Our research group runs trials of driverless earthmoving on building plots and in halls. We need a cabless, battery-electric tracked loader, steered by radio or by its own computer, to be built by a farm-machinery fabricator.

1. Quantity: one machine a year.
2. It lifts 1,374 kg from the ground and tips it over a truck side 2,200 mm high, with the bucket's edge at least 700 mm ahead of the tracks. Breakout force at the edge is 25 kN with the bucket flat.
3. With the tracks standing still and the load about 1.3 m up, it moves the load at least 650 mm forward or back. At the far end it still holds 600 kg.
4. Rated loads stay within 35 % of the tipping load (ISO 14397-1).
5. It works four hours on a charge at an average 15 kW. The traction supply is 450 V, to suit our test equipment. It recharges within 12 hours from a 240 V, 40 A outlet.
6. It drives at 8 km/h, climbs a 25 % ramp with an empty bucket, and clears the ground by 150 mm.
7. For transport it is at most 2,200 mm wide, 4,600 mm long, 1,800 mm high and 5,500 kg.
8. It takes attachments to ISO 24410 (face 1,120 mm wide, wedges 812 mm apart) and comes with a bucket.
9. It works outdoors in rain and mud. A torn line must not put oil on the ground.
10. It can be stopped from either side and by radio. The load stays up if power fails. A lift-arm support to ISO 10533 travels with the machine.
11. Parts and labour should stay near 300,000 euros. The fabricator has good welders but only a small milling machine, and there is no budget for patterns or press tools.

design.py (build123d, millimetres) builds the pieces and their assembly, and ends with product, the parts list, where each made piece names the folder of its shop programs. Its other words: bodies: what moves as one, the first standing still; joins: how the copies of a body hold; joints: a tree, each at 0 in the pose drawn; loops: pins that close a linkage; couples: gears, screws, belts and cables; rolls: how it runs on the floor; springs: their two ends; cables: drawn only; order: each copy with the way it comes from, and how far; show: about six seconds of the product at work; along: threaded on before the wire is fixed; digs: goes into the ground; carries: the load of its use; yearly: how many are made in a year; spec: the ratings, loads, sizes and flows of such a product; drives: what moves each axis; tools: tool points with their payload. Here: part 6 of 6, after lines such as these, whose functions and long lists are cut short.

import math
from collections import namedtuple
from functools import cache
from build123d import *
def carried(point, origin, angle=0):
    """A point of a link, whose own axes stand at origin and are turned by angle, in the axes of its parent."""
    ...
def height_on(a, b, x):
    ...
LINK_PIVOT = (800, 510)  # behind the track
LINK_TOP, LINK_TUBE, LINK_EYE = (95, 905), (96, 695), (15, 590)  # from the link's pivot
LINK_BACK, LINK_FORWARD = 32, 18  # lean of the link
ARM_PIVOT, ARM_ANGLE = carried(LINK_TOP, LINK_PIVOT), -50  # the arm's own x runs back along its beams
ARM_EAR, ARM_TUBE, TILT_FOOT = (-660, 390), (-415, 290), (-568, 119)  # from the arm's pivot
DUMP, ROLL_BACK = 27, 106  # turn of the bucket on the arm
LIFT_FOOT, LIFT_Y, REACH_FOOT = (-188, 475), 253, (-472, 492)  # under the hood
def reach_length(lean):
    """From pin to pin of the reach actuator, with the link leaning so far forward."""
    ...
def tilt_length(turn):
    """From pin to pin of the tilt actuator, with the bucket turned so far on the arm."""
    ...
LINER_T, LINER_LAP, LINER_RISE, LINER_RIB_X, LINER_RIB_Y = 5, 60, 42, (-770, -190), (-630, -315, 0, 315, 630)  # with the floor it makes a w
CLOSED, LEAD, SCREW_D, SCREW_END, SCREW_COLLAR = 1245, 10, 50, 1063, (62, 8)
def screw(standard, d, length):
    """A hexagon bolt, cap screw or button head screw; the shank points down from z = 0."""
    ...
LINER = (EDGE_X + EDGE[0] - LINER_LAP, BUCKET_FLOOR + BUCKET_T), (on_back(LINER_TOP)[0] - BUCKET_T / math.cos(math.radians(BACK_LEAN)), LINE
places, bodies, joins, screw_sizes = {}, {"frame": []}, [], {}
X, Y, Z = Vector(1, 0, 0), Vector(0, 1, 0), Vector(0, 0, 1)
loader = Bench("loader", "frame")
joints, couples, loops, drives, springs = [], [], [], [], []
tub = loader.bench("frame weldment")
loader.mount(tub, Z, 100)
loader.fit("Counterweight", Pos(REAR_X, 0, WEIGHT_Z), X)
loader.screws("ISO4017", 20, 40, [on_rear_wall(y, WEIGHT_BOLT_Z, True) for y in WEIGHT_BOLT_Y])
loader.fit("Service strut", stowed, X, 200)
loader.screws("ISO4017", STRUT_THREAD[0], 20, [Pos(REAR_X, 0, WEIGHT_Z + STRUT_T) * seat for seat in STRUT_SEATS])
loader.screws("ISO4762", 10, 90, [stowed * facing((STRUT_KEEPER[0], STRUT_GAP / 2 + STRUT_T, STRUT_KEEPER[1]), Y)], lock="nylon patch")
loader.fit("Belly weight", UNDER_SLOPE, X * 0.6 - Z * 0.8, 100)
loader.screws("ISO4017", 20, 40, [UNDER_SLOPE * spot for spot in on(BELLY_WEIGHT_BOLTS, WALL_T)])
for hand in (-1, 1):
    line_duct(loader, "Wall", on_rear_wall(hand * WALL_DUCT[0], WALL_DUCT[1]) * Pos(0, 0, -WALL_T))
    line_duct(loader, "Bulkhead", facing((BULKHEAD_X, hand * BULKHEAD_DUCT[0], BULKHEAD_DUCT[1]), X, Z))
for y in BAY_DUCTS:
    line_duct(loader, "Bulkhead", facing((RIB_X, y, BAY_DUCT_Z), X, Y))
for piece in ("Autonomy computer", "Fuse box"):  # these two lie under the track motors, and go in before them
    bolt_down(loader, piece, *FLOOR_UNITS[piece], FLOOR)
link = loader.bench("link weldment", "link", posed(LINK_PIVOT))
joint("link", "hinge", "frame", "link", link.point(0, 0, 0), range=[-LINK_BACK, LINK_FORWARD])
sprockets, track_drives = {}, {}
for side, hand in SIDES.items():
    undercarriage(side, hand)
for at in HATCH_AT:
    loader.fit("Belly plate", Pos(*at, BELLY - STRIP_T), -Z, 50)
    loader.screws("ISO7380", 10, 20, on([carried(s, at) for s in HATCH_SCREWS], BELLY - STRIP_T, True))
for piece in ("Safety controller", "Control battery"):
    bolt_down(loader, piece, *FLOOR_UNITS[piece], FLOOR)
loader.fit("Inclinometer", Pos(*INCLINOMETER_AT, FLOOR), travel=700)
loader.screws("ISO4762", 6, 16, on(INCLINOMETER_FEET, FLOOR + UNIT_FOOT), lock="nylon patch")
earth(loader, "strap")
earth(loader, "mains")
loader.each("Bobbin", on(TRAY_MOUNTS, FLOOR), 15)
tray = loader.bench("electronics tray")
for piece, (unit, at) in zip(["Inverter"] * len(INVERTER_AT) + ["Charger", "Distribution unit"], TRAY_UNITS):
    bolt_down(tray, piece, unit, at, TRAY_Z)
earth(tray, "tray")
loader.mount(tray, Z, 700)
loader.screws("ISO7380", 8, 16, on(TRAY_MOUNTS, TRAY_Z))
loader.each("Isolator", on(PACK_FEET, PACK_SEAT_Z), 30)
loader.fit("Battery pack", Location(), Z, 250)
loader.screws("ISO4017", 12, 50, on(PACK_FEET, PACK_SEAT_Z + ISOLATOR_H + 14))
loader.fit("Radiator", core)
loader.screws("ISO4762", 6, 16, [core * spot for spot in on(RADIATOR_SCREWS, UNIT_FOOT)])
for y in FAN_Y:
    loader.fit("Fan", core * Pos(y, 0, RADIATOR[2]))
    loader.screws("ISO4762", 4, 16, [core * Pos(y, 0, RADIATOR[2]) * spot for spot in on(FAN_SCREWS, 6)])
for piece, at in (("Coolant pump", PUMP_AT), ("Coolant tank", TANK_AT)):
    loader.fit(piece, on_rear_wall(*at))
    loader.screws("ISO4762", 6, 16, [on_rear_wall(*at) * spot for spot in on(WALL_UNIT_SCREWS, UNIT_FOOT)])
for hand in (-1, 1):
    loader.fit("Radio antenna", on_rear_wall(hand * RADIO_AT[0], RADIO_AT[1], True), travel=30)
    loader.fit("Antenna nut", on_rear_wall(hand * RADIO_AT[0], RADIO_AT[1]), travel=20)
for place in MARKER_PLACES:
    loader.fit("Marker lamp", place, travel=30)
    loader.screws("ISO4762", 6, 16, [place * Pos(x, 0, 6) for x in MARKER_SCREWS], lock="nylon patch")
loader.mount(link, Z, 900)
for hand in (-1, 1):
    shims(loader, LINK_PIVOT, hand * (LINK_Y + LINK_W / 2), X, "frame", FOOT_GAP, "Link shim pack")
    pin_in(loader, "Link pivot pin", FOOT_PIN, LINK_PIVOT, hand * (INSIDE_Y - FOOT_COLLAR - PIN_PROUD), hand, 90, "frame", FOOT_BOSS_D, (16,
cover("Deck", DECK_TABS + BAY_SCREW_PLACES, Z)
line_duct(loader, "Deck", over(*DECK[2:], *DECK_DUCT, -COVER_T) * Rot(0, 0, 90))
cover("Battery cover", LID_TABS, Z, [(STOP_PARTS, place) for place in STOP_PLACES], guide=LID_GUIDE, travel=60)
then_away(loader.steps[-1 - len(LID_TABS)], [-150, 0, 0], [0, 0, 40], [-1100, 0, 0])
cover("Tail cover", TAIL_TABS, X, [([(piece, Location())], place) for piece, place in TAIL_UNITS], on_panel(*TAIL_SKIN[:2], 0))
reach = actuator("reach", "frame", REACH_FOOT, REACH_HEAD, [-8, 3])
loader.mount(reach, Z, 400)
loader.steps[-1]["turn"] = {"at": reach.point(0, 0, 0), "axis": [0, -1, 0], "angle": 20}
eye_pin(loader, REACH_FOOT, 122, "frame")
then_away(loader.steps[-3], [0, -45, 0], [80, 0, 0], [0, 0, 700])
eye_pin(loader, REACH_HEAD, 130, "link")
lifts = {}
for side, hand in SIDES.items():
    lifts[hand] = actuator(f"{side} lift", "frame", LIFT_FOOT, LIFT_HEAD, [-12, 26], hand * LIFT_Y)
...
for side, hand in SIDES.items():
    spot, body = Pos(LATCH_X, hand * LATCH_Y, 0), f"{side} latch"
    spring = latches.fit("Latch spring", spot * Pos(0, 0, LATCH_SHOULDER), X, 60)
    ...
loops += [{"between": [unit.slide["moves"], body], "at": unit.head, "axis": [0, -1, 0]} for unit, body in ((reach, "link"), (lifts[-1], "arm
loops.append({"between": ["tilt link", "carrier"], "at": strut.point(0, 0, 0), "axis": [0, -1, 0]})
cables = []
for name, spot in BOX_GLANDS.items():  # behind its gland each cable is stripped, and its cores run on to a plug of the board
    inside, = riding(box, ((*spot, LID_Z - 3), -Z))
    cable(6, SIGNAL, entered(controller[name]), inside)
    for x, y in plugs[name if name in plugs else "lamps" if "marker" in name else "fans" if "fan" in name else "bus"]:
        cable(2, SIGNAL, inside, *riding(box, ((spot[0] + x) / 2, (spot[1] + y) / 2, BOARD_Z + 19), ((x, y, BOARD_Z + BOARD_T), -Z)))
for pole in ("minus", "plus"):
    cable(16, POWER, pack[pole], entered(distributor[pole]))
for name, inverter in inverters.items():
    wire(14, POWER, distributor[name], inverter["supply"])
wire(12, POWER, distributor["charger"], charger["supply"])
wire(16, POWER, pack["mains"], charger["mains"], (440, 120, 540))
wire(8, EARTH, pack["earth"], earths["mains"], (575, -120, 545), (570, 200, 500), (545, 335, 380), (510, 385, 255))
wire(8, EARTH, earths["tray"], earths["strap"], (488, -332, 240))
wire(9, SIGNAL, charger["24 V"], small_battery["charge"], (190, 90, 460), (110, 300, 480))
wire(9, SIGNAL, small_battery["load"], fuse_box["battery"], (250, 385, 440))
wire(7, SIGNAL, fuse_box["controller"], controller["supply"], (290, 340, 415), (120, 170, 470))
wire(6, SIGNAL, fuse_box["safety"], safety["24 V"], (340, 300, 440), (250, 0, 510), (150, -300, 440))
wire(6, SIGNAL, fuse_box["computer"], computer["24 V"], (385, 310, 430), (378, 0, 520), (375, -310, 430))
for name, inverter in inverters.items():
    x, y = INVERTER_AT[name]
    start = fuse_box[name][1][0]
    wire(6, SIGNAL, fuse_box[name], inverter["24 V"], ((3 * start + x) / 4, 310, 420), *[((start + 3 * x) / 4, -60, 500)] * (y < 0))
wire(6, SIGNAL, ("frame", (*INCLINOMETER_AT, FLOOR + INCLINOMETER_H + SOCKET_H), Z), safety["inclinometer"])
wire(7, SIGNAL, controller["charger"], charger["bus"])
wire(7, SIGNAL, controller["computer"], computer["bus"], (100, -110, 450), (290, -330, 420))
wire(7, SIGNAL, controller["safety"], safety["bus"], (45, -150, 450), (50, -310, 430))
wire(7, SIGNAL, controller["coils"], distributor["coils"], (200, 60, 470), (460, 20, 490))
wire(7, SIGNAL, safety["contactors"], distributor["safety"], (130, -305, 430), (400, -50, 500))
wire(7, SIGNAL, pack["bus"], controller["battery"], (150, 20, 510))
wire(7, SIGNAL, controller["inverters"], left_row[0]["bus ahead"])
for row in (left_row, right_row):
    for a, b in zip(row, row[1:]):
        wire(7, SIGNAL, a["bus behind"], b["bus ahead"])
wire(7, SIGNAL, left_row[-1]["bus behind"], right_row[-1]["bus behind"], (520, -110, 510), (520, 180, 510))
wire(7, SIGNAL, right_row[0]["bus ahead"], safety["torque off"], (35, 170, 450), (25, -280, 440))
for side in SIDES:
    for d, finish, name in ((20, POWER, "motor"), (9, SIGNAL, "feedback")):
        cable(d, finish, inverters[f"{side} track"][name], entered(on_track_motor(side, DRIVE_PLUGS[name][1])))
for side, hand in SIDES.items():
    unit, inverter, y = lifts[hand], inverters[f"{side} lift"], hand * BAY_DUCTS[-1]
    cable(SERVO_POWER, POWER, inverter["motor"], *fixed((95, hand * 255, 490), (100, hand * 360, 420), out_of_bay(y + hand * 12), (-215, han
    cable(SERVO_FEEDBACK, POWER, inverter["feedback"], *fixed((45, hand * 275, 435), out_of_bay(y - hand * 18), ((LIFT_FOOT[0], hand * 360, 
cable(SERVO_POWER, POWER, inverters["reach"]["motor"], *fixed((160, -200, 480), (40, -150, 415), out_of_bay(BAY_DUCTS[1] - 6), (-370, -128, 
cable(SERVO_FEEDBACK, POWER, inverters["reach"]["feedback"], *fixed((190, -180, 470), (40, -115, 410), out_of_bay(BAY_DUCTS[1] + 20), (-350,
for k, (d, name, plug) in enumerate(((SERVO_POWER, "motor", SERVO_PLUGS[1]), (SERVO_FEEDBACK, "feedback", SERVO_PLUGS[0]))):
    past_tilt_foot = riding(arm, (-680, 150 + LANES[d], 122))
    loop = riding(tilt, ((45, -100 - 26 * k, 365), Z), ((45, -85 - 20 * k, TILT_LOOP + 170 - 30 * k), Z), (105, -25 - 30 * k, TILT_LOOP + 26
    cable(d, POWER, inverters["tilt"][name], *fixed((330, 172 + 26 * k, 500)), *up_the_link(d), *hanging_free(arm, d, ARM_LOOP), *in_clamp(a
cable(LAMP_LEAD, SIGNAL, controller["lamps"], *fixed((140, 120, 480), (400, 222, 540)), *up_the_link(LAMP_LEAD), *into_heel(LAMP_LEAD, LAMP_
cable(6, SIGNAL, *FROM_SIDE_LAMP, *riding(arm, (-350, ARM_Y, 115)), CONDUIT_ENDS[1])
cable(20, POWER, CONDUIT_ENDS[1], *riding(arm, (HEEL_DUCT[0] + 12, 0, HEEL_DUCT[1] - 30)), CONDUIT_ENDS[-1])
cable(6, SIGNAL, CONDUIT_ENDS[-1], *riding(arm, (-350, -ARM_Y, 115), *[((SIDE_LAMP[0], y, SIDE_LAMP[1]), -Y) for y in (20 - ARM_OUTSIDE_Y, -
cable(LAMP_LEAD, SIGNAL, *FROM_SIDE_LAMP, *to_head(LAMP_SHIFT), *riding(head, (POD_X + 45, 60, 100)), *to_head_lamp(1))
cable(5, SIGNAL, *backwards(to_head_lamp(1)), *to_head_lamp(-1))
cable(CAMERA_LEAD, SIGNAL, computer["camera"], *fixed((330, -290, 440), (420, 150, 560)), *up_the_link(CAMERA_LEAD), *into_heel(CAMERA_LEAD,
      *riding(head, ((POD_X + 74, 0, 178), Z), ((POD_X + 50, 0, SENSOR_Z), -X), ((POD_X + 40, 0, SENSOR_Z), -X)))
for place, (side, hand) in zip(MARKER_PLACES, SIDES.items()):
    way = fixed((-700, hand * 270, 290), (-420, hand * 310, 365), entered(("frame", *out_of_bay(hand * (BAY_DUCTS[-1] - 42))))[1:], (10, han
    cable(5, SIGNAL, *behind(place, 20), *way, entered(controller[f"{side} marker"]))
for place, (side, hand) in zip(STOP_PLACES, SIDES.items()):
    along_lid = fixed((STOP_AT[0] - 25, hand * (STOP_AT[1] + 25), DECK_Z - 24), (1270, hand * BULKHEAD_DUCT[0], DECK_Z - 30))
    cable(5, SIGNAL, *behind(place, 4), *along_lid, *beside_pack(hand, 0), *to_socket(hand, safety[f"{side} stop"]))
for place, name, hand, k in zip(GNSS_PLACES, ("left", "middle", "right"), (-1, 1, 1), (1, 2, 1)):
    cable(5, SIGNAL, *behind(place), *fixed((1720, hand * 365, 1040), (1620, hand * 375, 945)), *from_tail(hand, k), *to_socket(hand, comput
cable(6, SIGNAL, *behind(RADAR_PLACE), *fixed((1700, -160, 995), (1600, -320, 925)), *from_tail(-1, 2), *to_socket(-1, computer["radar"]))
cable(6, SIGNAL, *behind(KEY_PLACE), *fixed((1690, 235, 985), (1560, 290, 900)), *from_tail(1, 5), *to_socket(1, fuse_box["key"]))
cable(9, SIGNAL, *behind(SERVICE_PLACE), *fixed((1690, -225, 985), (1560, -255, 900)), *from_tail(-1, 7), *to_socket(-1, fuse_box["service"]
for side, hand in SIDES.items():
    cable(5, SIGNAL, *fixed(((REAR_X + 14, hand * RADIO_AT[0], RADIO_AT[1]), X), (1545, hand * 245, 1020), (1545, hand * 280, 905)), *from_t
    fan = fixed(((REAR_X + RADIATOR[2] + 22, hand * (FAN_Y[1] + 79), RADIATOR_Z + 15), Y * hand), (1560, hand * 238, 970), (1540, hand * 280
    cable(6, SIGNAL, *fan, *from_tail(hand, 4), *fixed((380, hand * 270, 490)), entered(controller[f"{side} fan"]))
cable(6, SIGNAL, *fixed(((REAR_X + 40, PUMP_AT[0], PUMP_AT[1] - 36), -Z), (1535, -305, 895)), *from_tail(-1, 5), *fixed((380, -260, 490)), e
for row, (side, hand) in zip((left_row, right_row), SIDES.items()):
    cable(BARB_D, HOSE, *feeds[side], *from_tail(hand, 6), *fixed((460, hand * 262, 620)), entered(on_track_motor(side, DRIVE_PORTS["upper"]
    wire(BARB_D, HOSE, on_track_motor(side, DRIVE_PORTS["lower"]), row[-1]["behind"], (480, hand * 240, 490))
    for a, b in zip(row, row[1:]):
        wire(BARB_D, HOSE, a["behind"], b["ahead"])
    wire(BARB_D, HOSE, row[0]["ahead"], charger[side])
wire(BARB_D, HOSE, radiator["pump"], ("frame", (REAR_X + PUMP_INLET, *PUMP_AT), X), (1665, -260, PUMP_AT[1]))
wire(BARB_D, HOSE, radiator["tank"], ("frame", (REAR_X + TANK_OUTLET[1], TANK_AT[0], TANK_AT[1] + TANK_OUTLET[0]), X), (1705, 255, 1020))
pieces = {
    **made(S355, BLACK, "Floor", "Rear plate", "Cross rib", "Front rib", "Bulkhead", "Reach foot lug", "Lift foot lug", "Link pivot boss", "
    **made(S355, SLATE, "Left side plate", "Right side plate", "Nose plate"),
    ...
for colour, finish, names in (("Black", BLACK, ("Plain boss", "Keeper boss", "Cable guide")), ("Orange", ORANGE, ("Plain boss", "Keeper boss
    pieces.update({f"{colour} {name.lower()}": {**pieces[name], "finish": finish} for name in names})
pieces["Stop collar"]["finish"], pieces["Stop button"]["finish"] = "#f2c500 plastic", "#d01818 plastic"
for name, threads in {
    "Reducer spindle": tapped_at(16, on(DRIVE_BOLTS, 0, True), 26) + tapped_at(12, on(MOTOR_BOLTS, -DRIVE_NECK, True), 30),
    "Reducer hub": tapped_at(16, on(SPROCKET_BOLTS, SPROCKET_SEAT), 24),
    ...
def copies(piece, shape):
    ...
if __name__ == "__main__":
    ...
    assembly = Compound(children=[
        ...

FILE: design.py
        *copies("Cap screw M10x35 with thread lock", screw("ISO4762", 10, 35)),  # Cap screw M10x35 with thread lock
        *copies("Cap screw M10x80 with thread lock", screw("ISO4762", 10, 80)),  # Cap screw M10x80 with thread lock
        *copies("Cap screw M10x90 with nylon patch", screw("ISO4762", 10, 90)),  # Cap screw M10x90 with nylon patch
        *copies("Cap screw M12x40 with thread lock", screw("ISO4762", 12, 40)),  # Cap screw M12x40 with thread lock
        *copies("Cap screw M12x45 with thread lock", screw("ISO4762", 12, 45)),  # Cap screw M12x45 with thread lock
        *copies("Cap screw M16x35 with thread lock", screw("ISO4762", 16, 35)),  # Cap screw M16x35 with thread lock
        *copies("Cap screw M16x130 with thread lock", screw("ISO4762", 16, 130)),  # Cap screw M16x130 with thread lock
        *copies("Hexagon bolt M12x20 with thread lock", screw("ISO4017", 12, 20)),  # Hexagon bolt M12x20 with thread lock
        *copies("Hexagon bolt M12x50 with thread lock", screw("ISO4017", 12, 50)),  # Hexagon bolt M12x50 with thread lock
        *copies("Hexagon bolt M16x60 with thread lock", screw("ISO4017", 16, 60)),  # Hexagon bolt M16x60 with thread lock
        *copies("Hexagon bolt M20x35 with thread lock", screw("ISO4017", 20, 35)),  # Hexagon bolt M20x35 with thread lock
        *copies("Hexagon bolt M20x40 with thread lock", screw("ISO4017", 20, 40)),  # Hexagon bolt M20x40 with thread lock
        *copies("Hexagon bolt M20x55 with thread lock", screw("ISO4017", 20, 55)),  # Hexagon bolt M20x55 with thread lock
    ])


def tilt_stroke(turn):
    return round(tilt_length(turn) - CLOSED - tilt.out, 1)


def reach_stroke(lean):
    return round(reach_length(lean) - CLOSED - reach.out, 1)


def working(lean, lowered, bucket_turn):
    """Strokes for a lean of the link, the arm lowered so far from the pose as drawn, and a turn of the bucket on the arm."""
    ear = carried(ARM_EAR, carried(LINK_TOP, LINK_PIVOT, lean), ARM_ANGLE + lowered)
    lift = round(math.dist(LIFT_FOOT, ear) - CLOSED - lifts[1].out, 1)
    return {"reach": reach_stroke(lean), "left lift": lift, "right lift": lift, "tilt": tilt_stroke(bucket_turn)}


reach.slide["range"] = [reach_stroke(LINK_FORWARD), reach_stroke(-LINK_BACK)]
tilt.slide["range"] = [tilt_stroke(-ROLL_BACK), tilt_stroke(DUMP)]
for unit in lifts.values():
    unit.slide["range"] = [round(-unit.out + 3, 1), 0]

# 3 : 1, 10 mm lead and 86 % give 1620 N for each N m of the motor, and 166 mm/s at 3000 rpm. The inverters hold all four to 90 N m, a third of the static rating of screw and thrust bearing.
# The reach drive needs all of 136 kN with the link right forward and the arm right up; with a load the controller keeps out of that corner.
# Load chart, at 35 % of the tipping load (ISO 14397-1): 1374 kg with the link right back or the load up to 1100 ahead of the front idler, which is the upright lift path;
#   1000 kg up to 1430; 680 kg at the full 1890. The controller weighs the load by the lift motors' current, and stops any move that would leave the chart;
#   with the inclinometer it cuts the chart on a slope, and it holds the tracks to 0.5 m/s while the arm is raised.
# For service the link is set right back, where the arm's weight keeps it on the reach actuator's stop tube, and the arm is let down onto the strut.
# The two lift actuators move one arm, and the controller keeps them in step; each is listed as a drive of its own
drives += [{"joint": unit.slide["name"], "by": unit.motor, "rated": 71000 if unit is tilt else 105000, "peak": 145000, "speed": 160, "brake": True} for unit in (reach, *lifts.values(), tilt)]

product = {
    "name": "Autonomous electric tracked loader",
    "yearly": 1,
    "pieces": pieces, "bodies": bodies, "joins": joins, "joints": joints, "loops": loops, "couples": couples, "drives": drives, "springs": springs, "cables": cables, "order": loader.steps,
    "tools": [{"on": liner, "at": bucket.point(-480, 0, height_on(*LINER, -480) + LINER_T), "payload_kg": 1374}],
    "carries": [{"on": [liner], "newtons": 13480}],
    "digs": ["Cutting edge-1", "Wear strip-1"],
    "rolls": {"along": [-1, 0, 0], "wheels": [[f"{side} sprocket", sprocket] for side, sprocket in sprockets.items()]},  # it runs on its tracks, which the sprockets drive
    "show": [{"light": True, "seconds": 0.3},
             {"move": working(-LINK_BACK, 63, -78), "seconds": 2},
             {"move": {"roll": 600}, "seconds": 1},
             {"move": working(-LINK_BACK, 60, -104), "seconds": 0.6},
             {"move": {**working(-LINK_BACK, 20, -64), "roll": 0}, "seconds": 1.6},
             {"move": working(0, 2, -46), "seconds": 0.9},
             {"move": working(8, 0, 24), "seconds": 1},
             {"move": working(0, 0, 0), "seconds": 0.6}],
    "spec": {
        "grams": 4500000,
        "volts": 450, "watts": 15000, "run_hours": 4, "use": "vehicle, outdoor",
        "loads": [{"on": "Cutting edge-1", "newtons": 25000, "way": bucket.way(-Z)}],  # breakout
    },
}
